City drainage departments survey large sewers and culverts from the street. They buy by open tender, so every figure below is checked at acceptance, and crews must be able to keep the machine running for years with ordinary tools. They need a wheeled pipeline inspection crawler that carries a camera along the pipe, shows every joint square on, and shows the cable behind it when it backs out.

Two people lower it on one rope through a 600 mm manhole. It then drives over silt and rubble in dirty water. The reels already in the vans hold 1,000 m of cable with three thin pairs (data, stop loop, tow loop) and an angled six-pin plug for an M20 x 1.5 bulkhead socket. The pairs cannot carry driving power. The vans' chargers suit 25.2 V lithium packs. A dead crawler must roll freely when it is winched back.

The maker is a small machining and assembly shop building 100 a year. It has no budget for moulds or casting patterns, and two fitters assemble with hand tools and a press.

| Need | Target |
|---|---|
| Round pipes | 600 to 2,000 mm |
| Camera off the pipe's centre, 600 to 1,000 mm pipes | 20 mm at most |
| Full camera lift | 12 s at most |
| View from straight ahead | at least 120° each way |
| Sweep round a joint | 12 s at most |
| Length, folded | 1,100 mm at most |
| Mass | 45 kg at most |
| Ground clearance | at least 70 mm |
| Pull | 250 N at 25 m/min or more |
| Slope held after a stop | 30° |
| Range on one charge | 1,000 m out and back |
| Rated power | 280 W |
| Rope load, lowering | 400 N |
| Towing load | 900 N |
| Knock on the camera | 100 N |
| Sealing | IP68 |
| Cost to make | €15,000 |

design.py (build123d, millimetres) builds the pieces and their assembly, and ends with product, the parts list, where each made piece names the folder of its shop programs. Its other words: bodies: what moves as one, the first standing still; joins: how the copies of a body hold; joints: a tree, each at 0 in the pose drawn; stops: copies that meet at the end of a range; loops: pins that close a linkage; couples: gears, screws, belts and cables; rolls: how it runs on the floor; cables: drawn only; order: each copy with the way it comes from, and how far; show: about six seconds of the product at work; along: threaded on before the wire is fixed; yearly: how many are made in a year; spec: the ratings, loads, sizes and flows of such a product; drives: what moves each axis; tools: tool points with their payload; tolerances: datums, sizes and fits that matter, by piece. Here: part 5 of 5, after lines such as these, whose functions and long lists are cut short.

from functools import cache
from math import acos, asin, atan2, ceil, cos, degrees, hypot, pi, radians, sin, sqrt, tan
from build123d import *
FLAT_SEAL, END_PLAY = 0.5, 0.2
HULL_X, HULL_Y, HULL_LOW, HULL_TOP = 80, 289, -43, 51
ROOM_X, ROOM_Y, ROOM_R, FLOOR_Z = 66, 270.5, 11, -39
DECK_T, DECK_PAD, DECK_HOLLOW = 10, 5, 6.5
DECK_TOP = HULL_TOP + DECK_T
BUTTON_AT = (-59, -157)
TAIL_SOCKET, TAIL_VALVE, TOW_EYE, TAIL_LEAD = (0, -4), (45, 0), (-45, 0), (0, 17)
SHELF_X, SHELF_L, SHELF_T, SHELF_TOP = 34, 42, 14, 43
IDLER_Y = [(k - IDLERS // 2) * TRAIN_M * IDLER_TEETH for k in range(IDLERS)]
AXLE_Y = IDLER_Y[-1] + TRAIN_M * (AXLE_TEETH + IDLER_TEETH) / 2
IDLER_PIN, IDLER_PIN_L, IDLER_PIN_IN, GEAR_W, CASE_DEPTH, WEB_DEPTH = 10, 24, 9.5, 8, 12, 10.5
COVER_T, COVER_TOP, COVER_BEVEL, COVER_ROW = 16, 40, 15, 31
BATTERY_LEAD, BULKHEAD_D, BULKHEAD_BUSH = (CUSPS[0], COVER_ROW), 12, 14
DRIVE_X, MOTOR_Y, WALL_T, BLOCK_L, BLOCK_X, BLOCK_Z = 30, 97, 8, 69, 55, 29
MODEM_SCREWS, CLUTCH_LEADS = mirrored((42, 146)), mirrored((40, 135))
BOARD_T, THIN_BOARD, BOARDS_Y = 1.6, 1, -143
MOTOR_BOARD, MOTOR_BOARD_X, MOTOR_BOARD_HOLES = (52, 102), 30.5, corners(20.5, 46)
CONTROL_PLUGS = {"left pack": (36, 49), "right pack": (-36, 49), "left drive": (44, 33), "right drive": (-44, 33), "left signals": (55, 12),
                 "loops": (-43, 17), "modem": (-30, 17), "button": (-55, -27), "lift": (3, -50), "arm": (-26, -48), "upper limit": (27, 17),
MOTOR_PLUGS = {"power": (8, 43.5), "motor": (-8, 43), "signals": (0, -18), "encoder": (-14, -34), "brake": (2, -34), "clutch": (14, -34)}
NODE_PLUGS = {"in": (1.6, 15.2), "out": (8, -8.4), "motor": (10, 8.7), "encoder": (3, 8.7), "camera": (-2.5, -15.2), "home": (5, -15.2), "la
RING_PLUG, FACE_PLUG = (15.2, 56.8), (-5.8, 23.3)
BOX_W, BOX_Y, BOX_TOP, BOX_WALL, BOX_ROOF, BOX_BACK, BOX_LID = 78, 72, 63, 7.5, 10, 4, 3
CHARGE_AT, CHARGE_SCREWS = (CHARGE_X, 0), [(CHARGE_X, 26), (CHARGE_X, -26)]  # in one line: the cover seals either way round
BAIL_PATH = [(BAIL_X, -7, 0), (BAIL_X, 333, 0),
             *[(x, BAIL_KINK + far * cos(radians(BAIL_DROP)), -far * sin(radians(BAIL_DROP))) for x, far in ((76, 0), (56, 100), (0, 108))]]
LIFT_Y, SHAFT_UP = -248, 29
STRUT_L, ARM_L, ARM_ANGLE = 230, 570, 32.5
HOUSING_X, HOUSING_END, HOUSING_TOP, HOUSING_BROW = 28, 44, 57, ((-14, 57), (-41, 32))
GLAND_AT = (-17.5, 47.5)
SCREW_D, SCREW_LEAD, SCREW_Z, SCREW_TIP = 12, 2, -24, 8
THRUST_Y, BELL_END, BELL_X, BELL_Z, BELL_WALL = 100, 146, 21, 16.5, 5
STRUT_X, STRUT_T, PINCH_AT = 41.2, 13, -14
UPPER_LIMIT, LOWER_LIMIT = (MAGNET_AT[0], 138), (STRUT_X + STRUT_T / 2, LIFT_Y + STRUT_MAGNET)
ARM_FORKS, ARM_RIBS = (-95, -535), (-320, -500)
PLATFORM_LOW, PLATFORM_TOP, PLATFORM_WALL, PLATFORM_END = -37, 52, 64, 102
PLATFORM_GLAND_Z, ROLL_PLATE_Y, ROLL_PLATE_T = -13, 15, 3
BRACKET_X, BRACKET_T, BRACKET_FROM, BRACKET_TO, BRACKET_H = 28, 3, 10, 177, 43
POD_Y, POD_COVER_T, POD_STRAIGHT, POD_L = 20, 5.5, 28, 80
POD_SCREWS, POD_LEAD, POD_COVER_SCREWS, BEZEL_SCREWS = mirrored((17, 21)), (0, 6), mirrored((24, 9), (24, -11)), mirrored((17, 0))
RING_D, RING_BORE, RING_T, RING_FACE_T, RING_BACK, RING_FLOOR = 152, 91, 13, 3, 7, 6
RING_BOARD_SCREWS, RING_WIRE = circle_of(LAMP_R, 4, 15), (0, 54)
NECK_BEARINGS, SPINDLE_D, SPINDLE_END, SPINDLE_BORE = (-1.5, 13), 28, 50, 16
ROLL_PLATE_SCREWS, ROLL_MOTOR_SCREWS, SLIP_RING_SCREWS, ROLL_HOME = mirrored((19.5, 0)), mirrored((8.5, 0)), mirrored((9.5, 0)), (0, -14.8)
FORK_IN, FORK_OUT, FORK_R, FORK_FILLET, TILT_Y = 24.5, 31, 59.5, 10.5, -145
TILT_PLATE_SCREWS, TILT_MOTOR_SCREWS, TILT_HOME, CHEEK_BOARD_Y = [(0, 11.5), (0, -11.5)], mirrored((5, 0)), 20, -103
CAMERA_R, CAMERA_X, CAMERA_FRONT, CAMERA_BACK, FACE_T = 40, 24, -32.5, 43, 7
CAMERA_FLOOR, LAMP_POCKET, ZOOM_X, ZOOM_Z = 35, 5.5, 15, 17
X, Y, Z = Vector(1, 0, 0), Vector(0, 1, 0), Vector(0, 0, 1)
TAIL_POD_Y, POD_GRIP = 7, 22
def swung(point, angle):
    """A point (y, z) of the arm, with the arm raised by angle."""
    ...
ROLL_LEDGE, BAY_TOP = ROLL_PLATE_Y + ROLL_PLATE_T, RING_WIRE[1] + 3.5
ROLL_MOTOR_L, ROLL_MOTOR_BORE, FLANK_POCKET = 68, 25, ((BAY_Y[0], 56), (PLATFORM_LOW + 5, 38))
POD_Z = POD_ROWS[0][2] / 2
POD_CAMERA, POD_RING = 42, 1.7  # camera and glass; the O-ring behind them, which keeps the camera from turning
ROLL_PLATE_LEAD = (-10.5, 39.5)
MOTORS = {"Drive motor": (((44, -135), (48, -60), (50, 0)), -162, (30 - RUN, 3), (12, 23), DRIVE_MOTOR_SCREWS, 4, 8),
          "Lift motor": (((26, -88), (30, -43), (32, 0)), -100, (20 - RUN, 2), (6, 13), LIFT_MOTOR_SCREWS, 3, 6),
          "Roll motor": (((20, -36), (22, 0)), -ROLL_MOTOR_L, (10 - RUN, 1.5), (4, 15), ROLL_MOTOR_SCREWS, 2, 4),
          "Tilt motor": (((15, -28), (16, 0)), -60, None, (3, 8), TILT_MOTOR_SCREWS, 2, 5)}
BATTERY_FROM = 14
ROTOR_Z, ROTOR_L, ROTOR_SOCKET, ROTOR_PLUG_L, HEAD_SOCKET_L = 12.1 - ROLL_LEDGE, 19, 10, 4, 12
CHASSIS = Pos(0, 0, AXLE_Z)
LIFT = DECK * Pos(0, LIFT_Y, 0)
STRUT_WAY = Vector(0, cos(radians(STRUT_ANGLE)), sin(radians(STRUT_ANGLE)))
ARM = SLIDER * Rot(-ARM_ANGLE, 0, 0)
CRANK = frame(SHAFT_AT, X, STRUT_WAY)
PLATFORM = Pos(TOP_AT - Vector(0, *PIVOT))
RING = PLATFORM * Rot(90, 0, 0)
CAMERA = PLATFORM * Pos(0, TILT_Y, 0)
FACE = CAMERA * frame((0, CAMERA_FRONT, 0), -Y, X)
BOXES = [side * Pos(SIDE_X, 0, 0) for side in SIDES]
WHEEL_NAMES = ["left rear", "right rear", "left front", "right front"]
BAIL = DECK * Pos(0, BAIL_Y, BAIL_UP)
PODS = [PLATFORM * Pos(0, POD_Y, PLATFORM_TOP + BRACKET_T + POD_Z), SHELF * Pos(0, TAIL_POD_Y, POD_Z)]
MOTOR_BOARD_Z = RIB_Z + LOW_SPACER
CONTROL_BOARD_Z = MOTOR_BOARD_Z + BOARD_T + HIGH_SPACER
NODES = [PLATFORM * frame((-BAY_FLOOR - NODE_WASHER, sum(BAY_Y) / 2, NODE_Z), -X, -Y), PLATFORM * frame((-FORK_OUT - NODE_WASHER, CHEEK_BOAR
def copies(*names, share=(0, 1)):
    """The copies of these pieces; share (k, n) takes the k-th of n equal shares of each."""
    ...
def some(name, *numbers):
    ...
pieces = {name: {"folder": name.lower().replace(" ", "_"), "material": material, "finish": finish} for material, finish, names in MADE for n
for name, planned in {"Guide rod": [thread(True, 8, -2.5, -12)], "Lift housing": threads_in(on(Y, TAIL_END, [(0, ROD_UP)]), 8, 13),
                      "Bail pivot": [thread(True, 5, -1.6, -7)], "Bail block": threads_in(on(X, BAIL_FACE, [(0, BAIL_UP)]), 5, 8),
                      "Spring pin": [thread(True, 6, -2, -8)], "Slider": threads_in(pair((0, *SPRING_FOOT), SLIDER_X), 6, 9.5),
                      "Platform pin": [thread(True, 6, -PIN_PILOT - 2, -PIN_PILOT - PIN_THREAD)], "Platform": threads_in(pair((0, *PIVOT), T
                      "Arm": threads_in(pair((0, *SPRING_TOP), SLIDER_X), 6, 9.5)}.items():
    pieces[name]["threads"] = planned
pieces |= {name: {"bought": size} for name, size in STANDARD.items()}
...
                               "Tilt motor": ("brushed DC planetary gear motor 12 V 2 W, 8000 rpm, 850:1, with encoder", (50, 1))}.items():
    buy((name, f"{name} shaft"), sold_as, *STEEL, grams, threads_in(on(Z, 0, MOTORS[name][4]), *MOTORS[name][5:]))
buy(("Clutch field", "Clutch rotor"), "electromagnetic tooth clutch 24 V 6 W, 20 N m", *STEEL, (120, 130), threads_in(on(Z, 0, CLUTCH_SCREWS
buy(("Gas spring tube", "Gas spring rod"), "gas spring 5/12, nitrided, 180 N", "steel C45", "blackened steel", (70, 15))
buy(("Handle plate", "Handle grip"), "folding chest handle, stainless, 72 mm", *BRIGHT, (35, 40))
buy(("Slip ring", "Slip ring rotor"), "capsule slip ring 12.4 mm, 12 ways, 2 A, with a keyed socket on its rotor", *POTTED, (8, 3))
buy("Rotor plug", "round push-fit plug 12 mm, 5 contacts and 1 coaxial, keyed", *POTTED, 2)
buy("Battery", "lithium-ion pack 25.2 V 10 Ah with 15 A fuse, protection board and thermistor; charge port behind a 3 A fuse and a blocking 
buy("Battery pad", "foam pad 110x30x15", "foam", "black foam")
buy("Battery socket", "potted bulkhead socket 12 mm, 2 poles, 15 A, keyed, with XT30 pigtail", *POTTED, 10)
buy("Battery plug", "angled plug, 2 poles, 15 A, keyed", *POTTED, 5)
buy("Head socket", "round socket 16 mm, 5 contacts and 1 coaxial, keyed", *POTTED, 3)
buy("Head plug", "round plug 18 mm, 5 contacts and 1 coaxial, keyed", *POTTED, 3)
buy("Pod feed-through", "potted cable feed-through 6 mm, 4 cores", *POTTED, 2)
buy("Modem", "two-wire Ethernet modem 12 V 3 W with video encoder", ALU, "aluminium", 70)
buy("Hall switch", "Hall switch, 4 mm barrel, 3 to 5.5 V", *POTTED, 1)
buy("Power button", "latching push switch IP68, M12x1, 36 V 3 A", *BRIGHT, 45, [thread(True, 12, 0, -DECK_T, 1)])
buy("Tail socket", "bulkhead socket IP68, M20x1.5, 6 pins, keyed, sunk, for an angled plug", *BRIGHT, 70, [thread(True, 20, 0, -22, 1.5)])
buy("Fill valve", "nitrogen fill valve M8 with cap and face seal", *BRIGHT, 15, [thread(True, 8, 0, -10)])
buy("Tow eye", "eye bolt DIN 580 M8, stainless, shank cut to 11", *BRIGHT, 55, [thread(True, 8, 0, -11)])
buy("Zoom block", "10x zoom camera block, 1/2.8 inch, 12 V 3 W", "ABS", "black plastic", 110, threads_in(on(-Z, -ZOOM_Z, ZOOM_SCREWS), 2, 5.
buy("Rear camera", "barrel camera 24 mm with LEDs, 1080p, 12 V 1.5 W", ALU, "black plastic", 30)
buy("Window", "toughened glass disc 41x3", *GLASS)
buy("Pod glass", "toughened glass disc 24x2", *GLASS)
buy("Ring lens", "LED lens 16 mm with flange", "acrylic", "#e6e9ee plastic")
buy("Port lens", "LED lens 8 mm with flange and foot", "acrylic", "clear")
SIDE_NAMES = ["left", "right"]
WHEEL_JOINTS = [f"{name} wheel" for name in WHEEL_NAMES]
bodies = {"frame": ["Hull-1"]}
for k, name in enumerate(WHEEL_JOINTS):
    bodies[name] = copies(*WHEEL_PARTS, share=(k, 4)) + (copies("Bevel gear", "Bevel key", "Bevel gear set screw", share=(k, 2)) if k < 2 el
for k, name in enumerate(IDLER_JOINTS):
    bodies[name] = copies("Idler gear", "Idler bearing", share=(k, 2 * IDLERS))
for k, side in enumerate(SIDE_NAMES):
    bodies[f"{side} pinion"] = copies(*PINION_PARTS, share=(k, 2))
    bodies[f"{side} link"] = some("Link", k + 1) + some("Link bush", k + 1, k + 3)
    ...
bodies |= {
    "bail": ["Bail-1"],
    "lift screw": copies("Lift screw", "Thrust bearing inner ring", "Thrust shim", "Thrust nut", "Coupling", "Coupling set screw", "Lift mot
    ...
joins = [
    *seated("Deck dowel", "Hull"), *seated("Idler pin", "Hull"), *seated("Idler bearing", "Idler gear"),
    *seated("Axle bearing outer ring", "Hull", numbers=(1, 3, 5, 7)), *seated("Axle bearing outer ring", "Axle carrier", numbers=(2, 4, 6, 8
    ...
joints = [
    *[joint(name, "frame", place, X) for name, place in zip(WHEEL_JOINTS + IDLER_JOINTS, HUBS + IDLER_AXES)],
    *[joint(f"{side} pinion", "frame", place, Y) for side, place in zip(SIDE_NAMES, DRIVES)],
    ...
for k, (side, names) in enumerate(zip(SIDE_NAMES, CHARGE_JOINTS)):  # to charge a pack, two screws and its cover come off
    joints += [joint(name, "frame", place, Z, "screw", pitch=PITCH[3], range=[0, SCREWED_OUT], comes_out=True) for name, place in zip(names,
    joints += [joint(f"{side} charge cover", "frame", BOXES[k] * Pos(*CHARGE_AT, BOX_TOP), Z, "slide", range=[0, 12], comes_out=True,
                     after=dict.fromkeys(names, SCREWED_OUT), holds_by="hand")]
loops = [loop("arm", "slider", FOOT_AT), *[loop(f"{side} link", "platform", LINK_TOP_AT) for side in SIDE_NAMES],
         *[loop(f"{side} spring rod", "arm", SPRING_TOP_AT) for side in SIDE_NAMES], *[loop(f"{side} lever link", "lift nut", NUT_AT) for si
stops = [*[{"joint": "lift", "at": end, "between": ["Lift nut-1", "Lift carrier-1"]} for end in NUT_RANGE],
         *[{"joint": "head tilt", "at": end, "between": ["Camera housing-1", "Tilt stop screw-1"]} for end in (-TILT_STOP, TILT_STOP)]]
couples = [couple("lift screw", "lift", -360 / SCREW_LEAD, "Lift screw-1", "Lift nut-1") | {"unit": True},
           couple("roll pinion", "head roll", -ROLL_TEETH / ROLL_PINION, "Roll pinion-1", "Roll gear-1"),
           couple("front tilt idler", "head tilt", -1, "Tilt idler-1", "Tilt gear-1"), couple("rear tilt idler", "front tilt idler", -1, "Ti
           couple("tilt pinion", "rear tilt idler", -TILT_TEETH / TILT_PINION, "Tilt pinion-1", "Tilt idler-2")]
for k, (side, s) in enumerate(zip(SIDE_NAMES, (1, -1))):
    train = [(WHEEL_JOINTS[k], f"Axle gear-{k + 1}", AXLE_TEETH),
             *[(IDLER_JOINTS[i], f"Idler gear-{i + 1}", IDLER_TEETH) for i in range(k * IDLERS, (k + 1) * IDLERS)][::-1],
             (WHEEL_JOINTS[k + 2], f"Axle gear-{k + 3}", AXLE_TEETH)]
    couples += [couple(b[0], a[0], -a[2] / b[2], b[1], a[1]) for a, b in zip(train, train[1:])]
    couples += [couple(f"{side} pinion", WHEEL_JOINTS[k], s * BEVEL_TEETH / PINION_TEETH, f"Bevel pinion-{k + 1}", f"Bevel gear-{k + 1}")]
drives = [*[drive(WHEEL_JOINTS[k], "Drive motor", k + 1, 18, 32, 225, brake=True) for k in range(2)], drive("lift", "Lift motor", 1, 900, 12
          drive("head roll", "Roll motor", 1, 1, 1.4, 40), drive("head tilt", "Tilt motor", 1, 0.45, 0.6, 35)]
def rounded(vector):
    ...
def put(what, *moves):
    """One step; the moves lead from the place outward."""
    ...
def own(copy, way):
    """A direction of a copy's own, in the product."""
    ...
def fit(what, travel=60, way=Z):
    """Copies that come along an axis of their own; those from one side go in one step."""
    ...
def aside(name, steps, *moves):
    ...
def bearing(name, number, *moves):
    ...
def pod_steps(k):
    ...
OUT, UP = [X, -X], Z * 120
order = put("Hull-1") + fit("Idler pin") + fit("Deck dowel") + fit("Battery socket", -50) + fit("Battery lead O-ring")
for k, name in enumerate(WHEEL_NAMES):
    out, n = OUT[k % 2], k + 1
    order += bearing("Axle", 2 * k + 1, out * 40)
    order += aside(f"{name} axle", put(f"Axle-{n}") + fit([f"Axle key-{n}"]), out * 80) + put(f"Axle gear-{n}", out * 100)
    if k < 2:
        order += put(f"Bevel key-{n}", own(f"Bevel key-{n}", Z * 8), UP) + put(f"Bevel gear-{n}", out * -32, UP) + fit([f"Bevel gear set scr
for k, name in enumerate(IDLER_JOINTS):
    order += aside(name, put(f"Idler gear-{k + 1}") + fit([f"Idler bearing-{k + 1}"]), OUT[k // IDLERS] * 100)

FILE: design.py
for k, side in enumerate(SIDE_NAMES):
    order += aside(f"{side} cover", put(f"Side cover-{k + 1}") + put(f"Side cover seal-{k + 1}", OUT[k] * -30), OUT[k] * 100)
order += fit("Side cover screw", 100) + fit("Carrier O-ring", 100)
for k, name in enumerate(WHEEL_NAMES):
    out, n = OUT[k % 2], k + 1
    order += aside(f"{name} carrier", put(f"Axle carrier-{n}") + bearing("Axle", 2 * n, out * -40) + put(f"Axle seal-{2 * n - 1}", out * 40) + put(f"Axle seal-{2 * n}", out * 40), out * 100)
order += fit("Carrier screw", 100)

steps = put("Drive block-1") + fit("Wall dowel")
for n, side in enumerate(SIDE_NAMES, 1):
    # The front bearing is pressed on the bare shaft; the rear one goes in by both rings, with the shaft's end on the anvil
    steps += aside(f"{side} pinion shaft", put(f"Pinion shaft-{n}") + bearing("Pinion", 2 * n - 1, Y * 60) + fit([f"Clutch key-{n}"]), Y * -110)
    steps += bearing("Pinion", 2 * n, Y * 40)
    steps += put(f"Clutch field-{n}", Y * -60) + fit(copies("Clutch screw", share=(n - 1, 2))) + put(f"Clutch rotor-{n}", Y * -60)
    steps += put(f"Pinion key-{n}", own(f"Pinion key-{n}", Z * 8), UP) + put(f"Bevel pinion-{n}", Y * 40) + fit([f"Bevel pinion set screw-{n}"])
motors = put("Motor wall-1") + put(["Drive motor-1", "Drive motor shaft-1"], Y * -40) + put(["Drive motor-2", "Drive motor shaft-2"], Y * -40) + fit("Drive motor screw")
steps += aside("motors", motors + fit("Clutch spacer"), Y * -40) + fit("Motor wall screw", 170)
order += aside("wheel drive", steps, Y * -20, UP) + fit("Drive block screw", 120)
order += fit("Low spacer", 100) + fit("Motor board", 100) + fit("High spacer", 100) + fit(some("Board screw", 1, 2, 3, 4), 100) + fit("Control board", 100)
order += fit(some("Board screw", 5, 6, 7, 8), 100) + fit("Modem") + fit("Modem screw")
order += fit("Tail socket") + fit(["Fill valve-1"]) + fit("Tow eye") + fit(["Pod feed-through-3"]) + put("Deck seal-1", UP)

gearbox = put("Lift housing-1") + fit("Lift dowel") + put("Lift lever-1", Z * -80) + aside("cross shaft", put("Cross shaft-1") + fit("Lever key"), X * 140) + fit("Cap O-ring")
for n, out in enumerate(OUT, 1):
    gearbox += aside(f"shaft cap {n}", put(f"Shaft cap-{n}") + bearing("Shaft", n, out * -30) + put(f"Shaft seal-{n}", out * 30), out * 80)
gearbox += fit("Shaft cap screw") + fit("Name plate") + fit("Name plate screw") + fit(["Cable gland-1"], 100)
steps = put("Deck-1") + fit(some("Hall switch", 1, 2)) + fit("Power button") + put("Housing seal-1", UP) + aside("lift gearbox", gearbox, UP) + fit("Housing screw", 80)
steps += aside("lift carrier", put("Lift carrier-1") + put("Screw bush-1", Y * -20), Z * -60) + fit("Lift carrier screw") + put("Lift nut-1", Z * -40)
steps += aside("lift screw", put("Lift screw-1") + bearing("Thrust", 1, Y * 40) + fit("Thrust shim") + fit("Thrust nut"), Y * 90)
bell = put("Motor bell-1") + put(["Lift motor-1", "Lift motor shaft-1"], Y * 30) + fit("Lift motor screw") + put("Coupling-1", Y * -40) + fit(["Coupling set screw-2"])
steps += aside("lift motor", bell, Y * 25, Z * -60) + put(copies("Motor bell screw"), Y * 145, Z * -50) + fit(["Coupling set screw-1"]) + put("Lever pin-1", X * 50)
for n, out in enumerate(OUT, 1):
    steps += aside(f"lever link {n}", put(f"Lever link-{n}") + put(some("Lever bush", n, n + 2), out * -20), out * 9.4, Z * -40)
# The deck's leads are long enough to be plugged in while it stands beside the hull
order += aside("deck", steps + fit("Lever clip", -15, X), UP) + fit("Deck screw") + fit("Nose screw") + fit(some("Long deck screw", 1, 2, 3, 4), 80) + fit("Strut key")
for n, out in enumerate(OUT, 1):
    order += aside(f"strut {n}", put(f"Strut-{n}") + put(f"Strut bush-{n}", out * -30), out * 60)
    order += aside(f"bearing block {n}", put(f"Bearing block-{n}") + put(f"Block bush-{n}", out * -30), out * 60)
order += fit("Strut magnet", 30) + fit("Pinch screw", 80) + fit(some("Long deck screw", 5, 6, 7, 8), 80) + fit("Guide rod")
steps = put("Slider-1") + fit(["Magnet-1"]) + fit("Slider bush", -40) + fit("Rod wiper", -40)
for n, out in enumerate(OUT, 1):
    steps += put([f"Gas spring tube-{n}", f"Gas spring rod-{n}"], out * 40) + fit([f"Spring pin-{n}"])
order += aside("slider", steps, Y * 200) + put("Rod bracket-1", Y * 60) + fit(some("Long deck screw", 9, 10, 11, 12)) + fit("Rod set screw")
ARM_UP = swung((0, 1), ARM_ANGLE)
steps = put("Arm-1") + put(copies("Arm lug"), ARM_UP * -40) + fit("Lug screw") + fit("Arm bush", -20) + fit("Duct cover", -40) + fit("Duct cover screw")
order += aside("arm", steps, ARM_UP * 80) + fit(some("Spring pin", 3, 4)) + fit("Strut pin") + fit("Strut clip", -25, X)
order += put("Arm pin-1", X * 120) + fit(some("Arm clip", 1, 2), -25, X)

steps = put("Roll plate-1") + fit(["Wire grommet-2"]) + put(["Roll motor-1", "Roll motor shaft-1"], Y * 40) + fit(some("Small motor screw", 1, 2)) + aside("roll pinion", put("Roll pinion hub-1") + fit(["Slip clutch-2"]) + fit("Roll pinion"), Y * -60) + fit(["Gear set screw-2"])
steps += put(["Slip ring-1", "Slip ring rotor-1"], Y * 40) + fit("Slip ring screw") + fit(["Hall switch-3"])
steps = put("Platform-1") + fit(["Cable gland-2"]) + fit(["Fill valve-3"]) + fit("Roll dowel") + aside("roll drive", steps, Y * -100) + fit("Roll plate screw")
# The head socket's coiled lead reaches out of the spindle, and is plugged in while the light ring is still held off
steps += put("Platform seal-1", Y * -40) + fit("Rotor driver") + fit("Rotor plug")
ring = put("Ring body-1") + fit(["Wire grommet-1"]) + fit("Ring board") + fit(some("Lamp board screw", 1, 2, 3, 4)) + fit("Outer ring seal") + fit("Inner ring seal")
ring += aside("ring face", put("Ring face-1") + fit("Ring lens O-ring", -20) + fit("Ring lens", -20), Y * -40) + fit("Ring screw") + fit("Neck O-ring")
# The front bearing is pressed on the bare spindle; the rear one goes in by both rings, with the spindle's nose on the anvil
neck = put("Neck-1") + aside("spindle", put("Spindle-1") + bearing("Neck", 2, Y * 40), Y * -80) + bearing("Neck", 1, Y * 30)
neck += fit("Head socket") + fit("Neck seal") + fit("Spindle O-ring")
neck += fit("Spindle circlip", -30) + fit("Roll key", 30) + aside("roll gear", put("Roll gear-1") + fit("Roll magnet"), Y * 30) + fit(["Gear set screw-1"])
steps += aside("light ring", ring + aside("neck", neck, Y * -60), Y * -60) + fit("Neck screw")
steps += fit(["Pod feed-through-1"]) + fit("Slotted bracket") + fit("Bracket screw") + aside("upper pod", pod_steps(0), UP) + fit(some("Pod screw", 1, 2))
steps += fit(some("Node washer", 1, 2)) + fit(["Node board-1"]) + fit(some("Node screw", 1, 2))
order += aside("platform", steps, Vector(0, -120, 60)) + fit("Platform pin") + fit(some("Arm clip", 3, 4), -25, X)
order += fit("Bay seal", -40) + fit("Bay lid", -40) + fit("Bay lid screw")  # when all leads are plugged in
order += put(copies("Link pin"), X * 140) + fit("Link spacer")
for n, out in enumerate(OUT, 1):
    order += aside(f"link {n}", put(f"Link-{n}") + put(some("Link bush", n, n + 2), out * -30), out * 60)
order += fit("Link washer") + fit("Link clip", -25, X)

steps = put("Head body-1") + put("Head plug-1", Y * 50) + aside("camera", put("Camera housing-1") + fit(["Magnet-2"]), Y * -100)
steps += fit("Drive trunnion") + fit("Wire trunnion") + fit("Tilt seal")
steps += bearing("Tilt", 1, X * 30) + bearing("Tilt", 2, X * -30) + fit("Tilt stop screw") + fit(["Slip clutch-1"]) + fit("Trunnion grommet")
# The camera's four leads are drawn through the wire trunnion into the empty housing, and plugged in at its mouth
steps += put("Zoom block-1", Y * -90) + fit("Zoom seal washer") + fit("Zoom block screw") + fit("Face board") + fit(some("Lamp board screw", 5, 6)) + fit("Face gasket")
steps += aside("face", put("Camera face-1") + fit("Window", -20) + fit("Port O-ring", -20) + fit("Port lens", -20), Y * -40) + fit("Face screw")
steps += aside("tilt motor", put("Tilt plate-1") + put(["Tilt motor-1", "Tilt motor shaft-1"], X * -30) + fit(some("Small motor screw", 3, 4)) + fit("Tilt pinion"), X * 80)
steps += fit(some("Small motor screw", 5, 6)) + fit("Tilt idler pin") + fit("Tilt gear") + fit(["Tilt idler-1"]) + fit(["Tilt idler-2"])
steps += fit(["Hall switch-4"]) + fit(some("Node washer", 3, 4)) + fit(["Node board-2"]) + fit(some("Node screw", 3, 4))
for n, out in enumerate(OUT, 1):
    steps += put(f"Cheek seal-{n}", out * 40) + put(f"Cheek cover-{n}", out * 40)
steps += fit("Cheek screw") + put(copies("Bumper"), Y * -40) + fit("Bumper screw") + fit(["Fill valve-2"]) + fit("Collar screw")
order += aside("head", steps, Y * -60) + fit("Head lock screw")

order += put("Tail shelf-1", Y * 60) + fit("Shelf screw") + fit(["Pod feed-through-2"]) + aside("tail pod", pod_steps(1), UP) + fit(some("Pod screw", 3, 4))
order += fit("Rail") + fit("Mirrored rail") + fit("Rail screw") + fit("Bail rest")
for k, side in enumerate(SIDE_NAMES):
    one, out = (lambda name: copies(name, share=(k, 2))), OUT[k]
    order += put(one("Battery box"), out * 80) + fit(one("Box seal washer"), 100) + fit(one("Box screw"), 120) + fit(one("Box lip screw")) + fit(one("Box top screw"))
    order += fit(one("Battery socket bush"), 100) + fit(one("Battery plug"), 100) + fit(one("Charge socket")) + fit(one("Thread insert"))
    order += fit(one("Test plug washer"), 20) + fit(one("Test plug"), 20)
    order += fit(one("Battery pad"), 100) + put(one("Battery"), out * 100)
    order += fit(one("Box gasket")) + fit(one("Box cover")) + fit(one("Box cover screw")) + put(one("Handle plate") + one("Handle grip"), UP) + fit(one("Handle screw"))
order += fit("Charge O-ring") + fit("Charge cover") + fit("Charge cover screw") + fit("Grab post") + put("Grab rail-1", UP) + fit("Grab rail screw")
order += fit("Bail block") + fit("Bail block screw") + put("Bail-1", Z * 15, Y * 420) + fit("Bail pivot") + fit("Hub key", 30)
for k, name in enumerate(WHEEL_NAMES):
    one, out = (lambda name: copies(name, share=(k, 4))), OUT[k % 2]
    order += fit(one("Wheel hub")) + fit(one("Axle washer")) + fit(one("Axle screw"))
    order += aside(f"{name} wheel", put(one("Tyre")) + fit(one("Inner rim"), 80) + fit(one("Outer rim"), 80) + fit(one("Rim bolt")) + fit(one("Rim nut")), out * 100)
order += fit("Wheel screw")


# ---------------------------------------------------------------- cables
def run(body, place, *points):
    return [(body, (place * Pos(*point)).position) for point in points]


def passing(body, point, way):
    return [body, rounded(point), rounded(way.normalized())]


def bent(d, corners):
    """A cable's way from corner to corner; each is rounded to a little over three diameters."""
    ways = [(b - a).normalized() for (_, a), (_, b) in zip(corners, corners[1:])]
    marks = [(*corners[0], ways[0])]
    for (body, corner), a, b in zip(corners[1:], ways, ways[1:]):
        radius, half = 3.1 * d, radians(a.get_angle(b)) / 2
        crown = [(body, corner + (b - a).normalized() * radius * (1 / cos(half) - 1), a + b)] if half > 0.4 else []
        marks += [(body, corner - a * radius * tan(half), a), *crown, (body, corner + b * radius * tan(half), b)]
    marks.append((*corners[-1], ways[-1]))
    return [passing(*mark) for mark, before in zip(marks, [None, *marks]) if not before or (mark[1] - before[1]).length > 0.3]


def lead(d, corners, finish="black plastic", cores=2):
    return {"d": d, "cores": cores, "finish": finish, "through": bent(d, corners)}


def in_hull(d, *points, finish="black plastic", cores=2):
    return lead(d, run("frame", CHASSIS, *points), finish, cores)


def in_platform(d, *points, body="platform", cores=2):
    return lead(d, run(body, PLATFORM, *points), "grey plastic", cores)


def control_plug(name, rise):
    """The top of a plug on the control board, and the point above it at height rise."""
    x, y = CONTROL_PLUGS[name]
    return [(x, BOARDS_Y + y, CONTROL_BOARD_Z + BOARD_T + (10 if "pack" in name or "drive" in name else 6)), (x, BOARDS_Y + y, rise)]


def motor_plug(s, name, rise):
    x, y = s * MOTOR_BOARD_X + MOTOR_PLUGS[name][0], BOARDS_Y + MOTOR_PLUGS[name][1]
    return [(x, y, rise), (x, y, MOTOR_BOARD_Z + BOARD_T + 6)]


def node_plug(k, name, above=0):
    """Over a plug of the platform's (0) or the head's (1) node, in the platform's frame."""
    return tuple((PLATFORM.inverse() * NODES[k] * Pos(*NODE_PLUGS[name], BOARD_T + 3.3 + above)).position)


# Rails: each 25.2 V pack (15 A fuse; its charge port has a 3 A fuse and a diode) plugs into a socket in its box, and feeds its side's motor board through
#   a 16 A relay, 5.2 A running and 9 A at peak; the left one also feeds the lift (2 A fuse). The controller reads each pack by a divider of its own. Both feed
#   the power button through diodes (3 A fuse), and it the clutches, the brakes and the 12 V 3 A converter: the modem, the arm lead's cameras, lamps and nodes
#   (2 A fuse), and through a third relay the head's motors (0.75 A fuse). 5 V and 3.3 V (0.2 A) serve logic, encoders and Hall switches.
# Wheel motors: two BTN8982 half bridges (40 V, 55 A) on each motor board, motor lead; encoders by their own lead and the signal lead to the controller.
# Brakes (24 V, 0.2 A each): the third relay's second pole lifts them, by the signal lead and the brake lead; springs set them.
# Clutches (24 V, 0.26 A each): a fourth relay, by the signal lead and the clutch lead. It holds while the tether's tow loop is shut, whatever the controller does.
#   The tow switch at the reel, a cut tether or a dead 12 V rail drops it: the wheels then run free of motors and brakes, and the tether pulls the crawler back.
# Lift motor and encoder: DRV8871 (1 A) on the control board, lift lead; the screw holds the arm. Its two limit switches have a lead each, and the encoder counts from them.
# Roll and tilt motors, encoders, home switches, lamps, cameras: DRV8871 (0.3 A), FET and inputs of the platform's and the head's node, on RS-485 through the
#   arm lead, the slip ring, the coiled lead in the spindle and the head's plug. The tail camera hangs on the modem.
# Leaks: hull, platform and head are each filled to 0.5 bar, and the board in each has a pressure sensor (to 4 bar absolute) that warns of a loss.
# Video: each camera has a 75 ohm coaxial lead of its own to the modem, past the boards; the zoom block's takes two ways of the slip ring and the head's plug.
# Stop: the button at the reel opens a 24 mA loop in the tether, which drops the first three relays: all motors lose their supply and the brakes set, with the clutches in.
#   The tether's three pairs (data, stop, tow) end at the tail socket.
RED, GREY_LEAD = "red plastic", "grey plastic"
MOTOR_BACK, BOARD_EDGE, XT_Z = MOTOR_Y + MOTORS["Drive motor"][1], BOARDS_Y + MOTOR_BOARD[1] / 2, MOTOR_BOARD_Z + BOARD_T + 2.8
MOTOR_GAP, SLACK_Y = BOARD_EDGE + 18, 85
MODEM_FRONT, MODEM_BACK, MODEM_Z, HALL_Z = MODEM_SCREWS[0][1] - 22, MODEM_SCREWS[0][1] + 22, BLOCK_Z + 8, HULL_TOP + DECK_HOLLOW - 5
cables = []
for side, s, case in zip(SIDE_NAMES, (1, -1), BOXES):
    power_x, motor_x, encoder_x, brake_x, clutch_x = (s * MOTOR_BOARD_X + MOTOR_PLUGS[name][0] for name in ("power", "motor", "encoder", "brake", "clutch"))
    (lead_y, lead_z), clutch = BATTERY_LEAD, CLUTCH_LEADS[s < 0]
    cables += [
        lead(5, run("frame", case, (BOX_BACK + 6, lead_y + 8, lead_z), (BOX_BACK + 6, 45, lead_z), (BATTERY_FROM, 58, lead_z)), RED),
        lead(3, run("frame", case, (*CHARGE_AT, BOX_TOP - 13), (*CHARGE_AT, 42), (BATTERY_FROM, 0, 30)), RED),
        in_hull(5, *control_plug(f"{side} pack", 34), (s * 44, s * lead_y, lead_z), (s * (ROOM_X - 4), s * lead_y, lead_z), finish=RED),
        in_hull(5, *control_plug(f"{side} drive", 43), (s * 44, MOTOR_GAP, 43), (power_x, MOTOR_GAP, XT_Z), (power_x, BOARD_EDGE, XT_Z), finish=RED),
        in_hull(3.5, *control_plug(f"{side} signals", 26), (s * 59, MOTOR_GAP - 4, 26), (s * 59, MOTOR_GAP - 4, -7), (s * 59, BOARDS_Y + 20, -7), *motor_plug(s, "signals", -6.5), finish=GREY_LEAD, cores=10),
        in_hull(4, (motor_x, MOTOR_BACK, -12), (motor_x, MOTOR_BACK - 8, -12), (motor_x, BOARD_EDGE + 9, XT_Z), (motor_x, BOARD_EDGE, XT_Z)),
        in_hull(2.5, (s * DRIVE_X - 12, MOTOR_BACK, 5), (s * DRIVE_X - 12, MOTOR_BACK - 6, 5), (encoder_x, BOARD_EDGE + 9, -8), *motor_plug(s, "encoder", -8), finish=GREY_LEAD, cores=4),
        in_hull(2, (brake_x, MOTOR_BACK, 5), (brake_x, MOTOR_BACK - 6, 5), (brake_x, BOARD_EDGE + 9, -4), *motor_plug(s, "brake", -4)),
        in_hull(2, (*clutch, 20), (*clutch, 34), (s * 52, 90, 34), (s * 52, MOTOR_BACK - 8, 28), (clutch_x, MOTOR_BACK - 8, -10), *motor_plug(s, "clutch", -10)),
    ]
SOCKET_END = (TAIL_SOCKET[0], HULL_Y - 22, TAIL_SOCKET[1])
LIFT_MOTOR_END = (0, LIFT_Y + BELL_END - MOTORS["Lift motor"][1], DECK_TOP + SCREW_Z)
GLAND_WAY = [(-24.5, 27, -16), (-24.5, 27, -6), (GLAND_AT[0] - 2, 26, 8), (GLAND_AT[0] - 2, 26, 30), (GLAND_AT[0], 26, GLAND_AT[1]), (GLAND_AT[0], HOUSING_END - 8, GLAND_AT[1])]


def slack(x, back, z):
    """A loop over the wheel motors, out along x and back along another, which lets the deck be set aside."""
    return [(x, MOTOR_GAP, z), (x, SLACK_Y, z), (back, SLACK_Y, z)]


cables += [
    in_hull(3, *control_plug("button", 16), (-63, -150, 22), *slack(-63, -43, 41), (-43, -130, 38), (-43, -140, 22), (*BUTTON_AT, 22), (*BUTTON_AT, DECK_TOP - 24)),
    in_hull(3, *control_plug("lift", 19), (27, -190, 26), *slack(27, 0, 37), LIFT_MOTOR_END, cores=6),
    in_hull(3, *control_plug("modem", 30), (-22, 0, 30), (-16, 80, MODEM_Z - 3), (-16, MODEM_FRONT, MODEM_Z), finish=GREY_LEAD, cores=4),
    in_hull(4, SOCKET_END, (0, 240, TAIL_SOCKET[1]), (0, 195, MODEM_Z), (0, MODEM_BACK, MODEM_Z), finish=GREY_LEAD, cores=4),
    in_hull(2.5, *control_plug("loops", 22), (-33, -105, 49), (-28, 20, 49), (-6, 190, 49), (-6, 245, TAIL_SOCKET[1]), (-6, *SOCKET_END[1:]), finish=RED, cores=4),
    in_hull(3, (TAIL_LEAD[0], HULL_Y - 15, TAIL_LEAD[1]), (0, 255, TAIL_LEAD[1]), (10, 215, MODEM_Z), (10, MODEM_BACK, MODEM_Z), finish=GREY_LEAD, cores=4),
    in_hull(3, (TAIL_LEAD[0], HULL_Y + 3, TAIL_LEAD[1]), *[(0, HULL_Y + TAIL_POD_Y + POD_LEAD[1], z) for z in (TAIL_LEAD[1], SHELF_TOP - 7)], cores=4),
    in_hull(2, *control_plug("upper limit", 22), (33, -100, 30), (33, 110, 32), (48, 110, 38), (48, 40, 42), (UPPER_LIMIT[0], 40, HALL_Z - 6.3), (*UPPER_LIMIT, HALL_Z - 6.3), (*UPPER_LIMIT, HALL_Z), finish=GREY_LEAD, cores=3),
    in_hull(2, *control_plug("lower limit", 22), (62, -110, 36), *slack(62, LOWER_LIMIT[0], HALL_Z - 6.3), (*LOWER_LIMIT, HALL_Z - 6.3), (*LOWER_LIMIT, HALL_Z), finish=GREY_LEAD, cores=3),
    lead(3, run("frame", CHASSIS, *control_plug("arm", 24), (-27, -150, 36), *slack(-22, -50, 45), (-50, -170, 33), (-24.5, LIFT_Y + 27, 33)) + run("frame", LIFT, *GLAND_WAY), GREY_LEAD, 5),
    lead(2, run("frame", CHASSIS, (-6, MODEM_FRONT, MODEM_Z), (-6, 100, MODEM_Z), (-36, 60, 38), (-34, -170, 40), (-22, LIFT_Y + 31, 38))
         + run("frame", LIFT, (-23, 31, -6), (-19, 31, 8), (-19, 30, 30), (GLAND_AT[0], 29, GLAND_AT[1]), GLAND_WAY[-1]), cores=4),  # two coaxial leads
    *[lead(1.5, run(body, pod, (*POD_LEAD, 11 - POD_Z), (*POD_LEAD, 0), (0, POD_L - POD_CAMERA, 0)), GREY_LEAD, 4) for body, pod in zip(("platform", "frame"), PODS)],
]

# The arm lead: from the gearbox along the right strut, through the arm's duct, to the platform
DUCT_X = -17
cables.append({"d": 6, "cores": 9, "finish": "black rubber", "through": [
    passing("frame", (LIFT * Pos(GLAND_AT[0], HOUSING_END + 22, GLAND_AT[1])).position, Y),
    passing("crank", (CRANK * Pos(155, 0, 3.5 - STRUT_X)).position, STRUT_WAY),
    passing("crank", (CRANK * Pos(200, 0, -26)).position, STRUT_WAY + X * 0.2),
    *[passing("arm", (ARM * Pos(DUCT_X, y, -4)).position, swung((-1, 0), ARM_ANGLE)) for y in (ARM_RIBS[0] + 12, ARM_RIBS[1] - 6)],
    passing("platform", (PLATFORM * Pos(0, PLATFORM_WALL + 22, PLATFORM_GLAND_Z)).position, -Y)]})


def to_roll_node(name, y, z=27):
    """Out through the bay's window, and down to a plug."""
    x, plug_y, plug_z = node_plug(0, name)
    return [(ROOM_WAY, y, z), (BAY_WAY, y, z), (BAY_WAY, plug_y, plug_z + 6), (x, plug_y, plug_z)]


def from_tilt_node(name, along):
    x, y, z = node_plug(1, name)
    return [(x, y, z), (x - 0.8, y + along, 0.6 * z)]


def coiled(d, start, cores, radius=5, turns=3):
    """A coiled lead in the spindle, from the rotor's plug to the head's socket; drawn out, it is 95 long."""
    low, high, count = ROTOR_Z + ROTOR_L + ROTOR_PLUG_L + d / 2, SPINDLE_END - HEAD_SOCKET_L - d / 2, 8 * turns
    helix = Edge.make_helix((high - low) / turns, high - low, radius).moved(RING * Pos(0, 0, low) * Rot(0, 0, start))
    return {"d": d, "cores": cores, "finish": GREY_LEAD, "through": [passing("head", helix @ (k / count), helix % (k / count)) for k in range(count + 1)]}


def beside_zoom(start, turn):
    """A loop beside the zoom block, which lets its leads be plugged in before it goes home."""
    x = -ZOOM_X - 1.5
    return run("camera", CAMERA, (x, 0, start), (x, 14, start), (x, 14, turn), (x + 0.6, -14, turn))


POD_WIRE_Y, CHEEK_WAY, ROOM_WAY, BAY_WAY = POD_Y + POD_LEAD[1], -FORK_OUT - 6.2, -13.3, -32
GLAND_END, POD_WIRE_END = (0, PLATFORM_WALL - 8, PLATFORM_GLAND_Z), (0, POD_WIRE_Y, PLATFORM_TOP + BRACKET_T - 7)
PLUG_BACK, TILT_MOTOR_END = -SPINDLE_END - 6, FORK_OUT - 2 + MOTORS["Tilt motor"][1]

cables += [
    in_platform(2, GLAND_END, (0, 48, PLATFORM_GLAND_Z), (ROOM_WAY, 36, -4), *to_roll_node("in", 36, 28), cores=5),
    in_platform(1.5, (0, ROLL_LEDGE + 2, 0), (0, 29, 0), (ROOM_WAY, 29, 6), *to_roll_node("out", 29), cores=5),
    in_platform(1, (ROLL_HOME[0], ROLL_PLATE_Y + 7, ROLL_HOME[1]), (0, 26, ROLL_HOME[1]), (ROOM_WAY, 32, -4), *to_roll_node("home", 32), cores=3),
    *[in_platform(1.5, (-10, ROLL_LEDGE + ROLL_MOTOR_L - 3, z), (-11.2, 78, z), (-11.2, 60, z), *to_roll_node(name, y, z), cores=cores)
      for name, y, z, cores in (("motor", 48, 31, 2), ("encoder", 46, 29, 4))],
    in_platform(1.5, POD_WIRE_END, (0, POD_WIRE_Y, 42.3), (ROOM_WAY, POD_WIRE_Y, 42.3), *to_roll_node("camera", POD_WIRE_Y, 31)),
    in_platform(1.5, *[(x, -RING_FLOOR - 3.4, z) for x, z in (RING_PLUG, (5.5, 57.5))], *[(RING_WIRE[0], y, RING_WIRE[1]) for y in (-RING_FLOOR - 3.4, 2.5)],
                *[(ROLL_PLATE_LEAD[0], y, ROLL_PLATE_LEAD[1]) for y in (2.5, 30)], (ROOM_WAY, 42, 40), *to_roll_node("lamp", 42, 31)),
    # The coaxial leads have plugs in line, which are joined through the bay's window
    in_platform(1.2, GLAND_END, (0, 44, PLATFORM_GLAND_Z), (2, 32, 0), (2, ROLL_LEDGE + 2, 0)),
    in_platform(1.2, GLAND_END, (0, 50, PLATFORM_GLAND_Z), (13.3, 40, 0), (13.3, POD_WIRE_Y, 30), (13.3, POD_WIRE_Y, 42.3), (0, POD_WIRE_Y, 42.3), POD_WIRE_END),
    coiled(1.5, 0, 5), coiled(1.2, 180, 2),
    in_platform(1.5, *from_tilt_node("in", 4), (CHEEK_WAY, -68, 11), (-12, -66, 11), (-3.5, -62, 6), (-2, PLUG_BACK, 4), body="head", cores=5),
    lead(1.2, run("head", PLATFORM, (-2, PLUG_BACK, -4), (-3.5, -62, -6), (-12, -66, -11), (CHEEK_WAY, -68, -11), (CHEEK_WAY, -122, -11), (CHEEK_WAY, TILT_Y, -0.5))
         + beside_zoom(-0.5, 8), GREY_LEAD),
    in_platform(1, *from_tilt_node("motor", 4), (CHEEK_WAY, -75, 5), (TILT_MOTOR_END, -75, 5), body="head"),
    in_platform(1, *from_tilt_node("encoder", 4), (CHEEK_WAY, -77, 2.5), (TILT_MOTOR_END, -77, 2.5), body="head", cores=4),
    in_platform(1, node_plug(1, "home"), *[(CHEEK_WAY, TILT_Y + TILT_HOME + y, z) for y, z in ((4.2, 3), (0, 0))], (-FORK_OUT - 2.5, TILT_Y + TILT_HOME, 0), body="head", cores=3),
    lead(1.5, run("head", PLATFORM, *from_tilt_node("camera", -6), (CHEEK_WAY, TILT_Y, -1)) + beside_zoom(-1, -10.5), GREY_LEAD, 3),
    *[lead(1, run("head", PLATFORM, *from_tilt_node("lamp", -6), (CHEEK_WAY, TILT_Y, 1))
           + run("camera", CAMERA, (-16.4, 0, 1), *[(x, CAMERA_FRONT + 1, s * z) for x, z in ((-16.4, 10), *way)], (s * FACE_PLUG[0], CAMERA_FRONT + 1.2, s * FACE_PLUG[1])), RED)
      for s, way in ((1, [(-13, 19)]), (-1, [(-11, 18.5), (0, 19)]))],
]

# ---------------------------------------------------------------- what is held closer than the machines hold by themselves
# Seven idler pins enter each side cover at once: each row of holes is reamed in one set-up, to a close position
HULL_POSITION, COVER_POSITION = 0.07, 0.05


def idler_holes(x, position):
    return [{"at": [x, y, 0], "size": "H7", "position": position} for y in IDLER_Y]


# Datums: the faces on which hull and cover meet, and the seats of the two axles
tolerances = {"Hull": {"datums": [[HULL_X, 0, HULL_TOP - 5], *[[HULL_X - 6, s * AXLE_Y, 0] for s in (1, -1)]],
                       "features": [hole for s in (1, -1) for hole in idler_holes(s * (HULL_X - IDLER_PIN_IN / 2), HULL_POSITION)]},
              "Side cover": {"datums": [[0, 0, COVER_TOP - 2], *[[CASE_DEPTH + 1, s * AXLE_Y, 0] for s in (1, -1)]], "features": idler_holes(CASE_DEPTH + 1, COVER_POSITION)}}

product = {
    "name": "Wheeled pipeline inspection crawler",
    "yearly": 100,
    "pieces": pieces, "bodies": bodies, "joins": joins, "joints": joints, "loops": loops, "stops": stops, "couples": couples, "drives": drives, "cables": cables, "order": order,
    "tolerances": tolerances,
    "rolls": {"along": [0, -1, 0], "wheels": [[name, f"Tyre-{k + 1}"] for k, name in enumerate(WHEEL_JOINTS)]},
    "tools": [{"on": "Camera face-1", "at": list((FACE * Pos(0, 0, FLAT_SEAL + FACE_T)).position), "payload_kg": 0.3}],
    "show": [{"move": {"lift": -28}, "seconds": 1.2}, {"light": True, "seconds": 0.3}, {"move": {"roll": 400}, "seconds": 1.5}, {"move": {"lift": 0}, "seconds": 1.2},
             {"move": {"head tilt": -90}, "seconds": 0.8}, {"move": {"head roll": 360}, "seconds": 1.6}, {"move": {"head tilt": 0}, "seconds": 0.6}],
    "spec": {"grams": 35400,
             "volts": 25.2, "watts": 280, "ip": 68,
             "loads": [{"on": "Bail-1", "newtons": 400, "way": [0, 1, 0], "at": list((BAIL * Pos(*BAIL_PATH[-1])).position)},  # it hangs on the rope
                       {"on": "Tow eye-1", "newtons": 900, "way": [0, 1, 0]}, {"on": "Camera face-1", "newtons": 100, "way": [0, 0, -1]}]},
}
